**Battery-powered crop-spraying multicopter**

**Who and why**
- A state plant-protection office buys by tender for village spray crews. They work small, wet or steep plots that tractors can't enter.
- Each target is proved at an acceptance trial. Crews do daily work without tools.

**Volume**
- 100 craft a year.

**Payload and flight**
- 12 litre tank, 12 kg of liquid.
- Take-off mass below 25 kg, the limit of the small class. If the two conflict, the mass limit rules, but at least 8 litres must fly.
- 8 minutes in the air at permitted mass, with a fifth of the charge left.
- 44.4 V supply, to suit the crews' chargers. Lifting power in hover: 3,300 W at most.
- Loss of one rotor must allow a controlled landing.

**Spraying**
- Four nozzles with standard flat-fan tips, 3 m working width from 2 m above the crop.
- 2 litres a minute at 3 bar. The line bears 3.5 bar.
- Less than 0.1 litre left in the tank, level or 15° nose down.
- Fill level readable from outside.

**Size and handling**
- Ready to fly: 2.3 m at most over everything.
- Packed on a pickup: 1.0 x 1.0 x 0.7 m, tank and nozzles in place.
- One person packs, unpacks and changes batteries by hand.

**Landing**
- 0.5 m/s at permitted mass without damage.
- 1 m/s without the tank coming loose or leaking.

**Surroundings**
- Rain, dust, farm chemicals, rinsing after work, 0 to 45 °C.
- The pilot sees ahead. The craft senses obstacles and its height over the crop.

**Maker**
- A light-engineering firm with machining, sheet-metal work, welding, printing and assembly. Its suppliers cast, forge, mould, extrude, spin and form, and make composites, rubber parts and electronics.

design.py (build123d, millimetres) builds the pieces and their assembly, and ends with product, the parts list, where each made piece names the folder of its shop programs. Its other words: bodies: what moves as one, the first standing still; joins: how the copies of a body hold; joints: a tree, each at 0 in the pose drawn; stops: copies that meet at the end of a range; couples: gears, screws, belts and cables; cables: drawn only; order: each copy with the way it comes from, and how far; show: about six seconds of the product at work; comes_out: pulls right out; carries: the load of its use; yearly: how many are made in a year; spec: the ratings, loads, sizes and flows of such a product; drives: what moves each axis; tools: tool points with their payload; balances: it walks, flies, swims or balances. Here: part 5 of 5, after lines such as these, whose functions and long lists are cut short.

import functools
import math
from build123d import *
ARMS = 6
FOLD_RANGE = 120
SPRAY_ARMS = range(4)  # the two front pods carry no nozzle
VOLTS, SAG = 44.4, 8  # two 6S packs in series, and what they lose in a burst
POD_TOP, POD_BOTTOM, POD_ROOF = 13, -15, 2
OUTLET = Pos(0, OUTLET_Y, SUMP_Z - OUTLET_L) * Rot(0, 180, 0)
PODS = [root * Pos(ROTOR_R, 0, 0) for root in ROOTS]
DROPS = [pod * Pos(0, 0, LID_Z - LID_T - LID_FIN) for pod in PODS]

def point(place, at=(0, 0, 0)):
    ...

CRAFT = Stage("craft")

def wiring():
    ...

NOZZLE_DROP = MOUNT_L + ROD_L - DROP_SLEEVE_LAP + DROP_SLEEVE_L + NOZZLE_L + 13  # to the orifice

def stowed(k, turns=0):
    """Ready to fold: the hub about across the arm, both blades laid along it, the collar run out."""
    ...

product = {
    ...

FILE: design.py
    # 180 rpm/V is 0.053 N m/A: 25 A rated and 57 A peak, and the motor holds that up to 6,300 rpm.
    # These blades take 1.2 N m at 3,650 rpm to hover 24.75 kg; peak torque turns them at 5,800 rpm and lifts 104 N each.
    "drives": [
        *({"joint": f"rotor {n}", "by": [f"Stator core-{n}", f"Magnet ring-{n}"], "rated": 1.3, "peak": 3, "speed": 6300 * 6} for n in range(1, ARMS + 1)),
        {"joint": "pump", "by": ["Pump body-1", "Pump rotor-1"], "rated": 0.12, "peak": 0.25, "speed": 3500 * 6},
    ],
    "tools": [{"on": "Tank-1", "at": [0, 7, 230], "payload_kg": 12}],
    "balances": True,
    # Rails: 44.4 V (50.4 V full) from two 6S packs in series, 74 A in hover and 365 A at most in a burst (packs, plugs and terminals bear 400 A), through two anti-spark plugs and 16 mm2 leads to the distribution board.
    #        No fuse is common to two loads: each rotor has its own of 80 A, the power module 5 A, the camera 1 A and the pump 5 A. 5 V 3 A and 12 V 3 A from the power module.
    # Rotor motors: a speed controller in each pod, on an XT60 plug and two 4 mm2 leads through the arm, 12 A in hover and held to 60 A at peak; a signal lead from the flight controller; three phase leads on an MR60 plug. No brake or encoder.
    # Pod lamps: 12 V from the pod's controller. Pump: 44.4 V 1.4 A (2.8 A at peak) from an XT30 plug, with its signal core from the flight controller. Camera: 44.4 V from an XT30 plug, video to the receiver.
    # Flight controller: 5 V, and receiver and bus hub: 12 V, each on its own lead from the power module. Radars: 12 V and CAN from the bus hub.
    # Flow meter, satellite antenna and tail lamp: 5 V and signal on the flight controller's ports.
    # Stop: the radio disarms the motors, and either battery plug breaks the whole supply.
    # Leads of several cores are drawn as one, and the braided sleeve over each arm's leads is left off
    # The spray hoses are listed with the cables
    "cables": wiring(),
    "order": CRAFT.steps,
    "show": [
        {"move": {"pump": 2880, **{f"rotor {n}": 1440 for n in range(1, ARMS + 1)}}, "seconds": 3, "steady": True},
        {"move": {joint: value for k in range(ARMS) for joint, value in stowed(k, 4).items()}, "seconds": 1.5},
        {"move": {f"fold {n}": FOLD_RANGE for n in range(1, ARMS + 1)}, "seconds": 2},
    ],
    "carries": [{"on": ["Tank-1"], "newtons": 120}],
    "spec": {
        "grams": 15400, "volts": VOLTS, "watts": 3300,
        "loads": [{"on": "Pod housing-1", "newtons": 120, "way": [0, 0, 1], "at": point(PODS[0], (0, 0, POD_TOP))}],  # one pod's peak thrust, with a margin
        # the tank is vented, and only the line behind the pump bears this pressure
        "flows": [{"of": "water", "bar": 3.5, "in": point(OUTLET, (0, 0, -8)), "out": point(DROPS[k], (0, 0, -NOZZLE_DROP)), "bore": 1} for k in SPRAY_ARMS],
    },
}
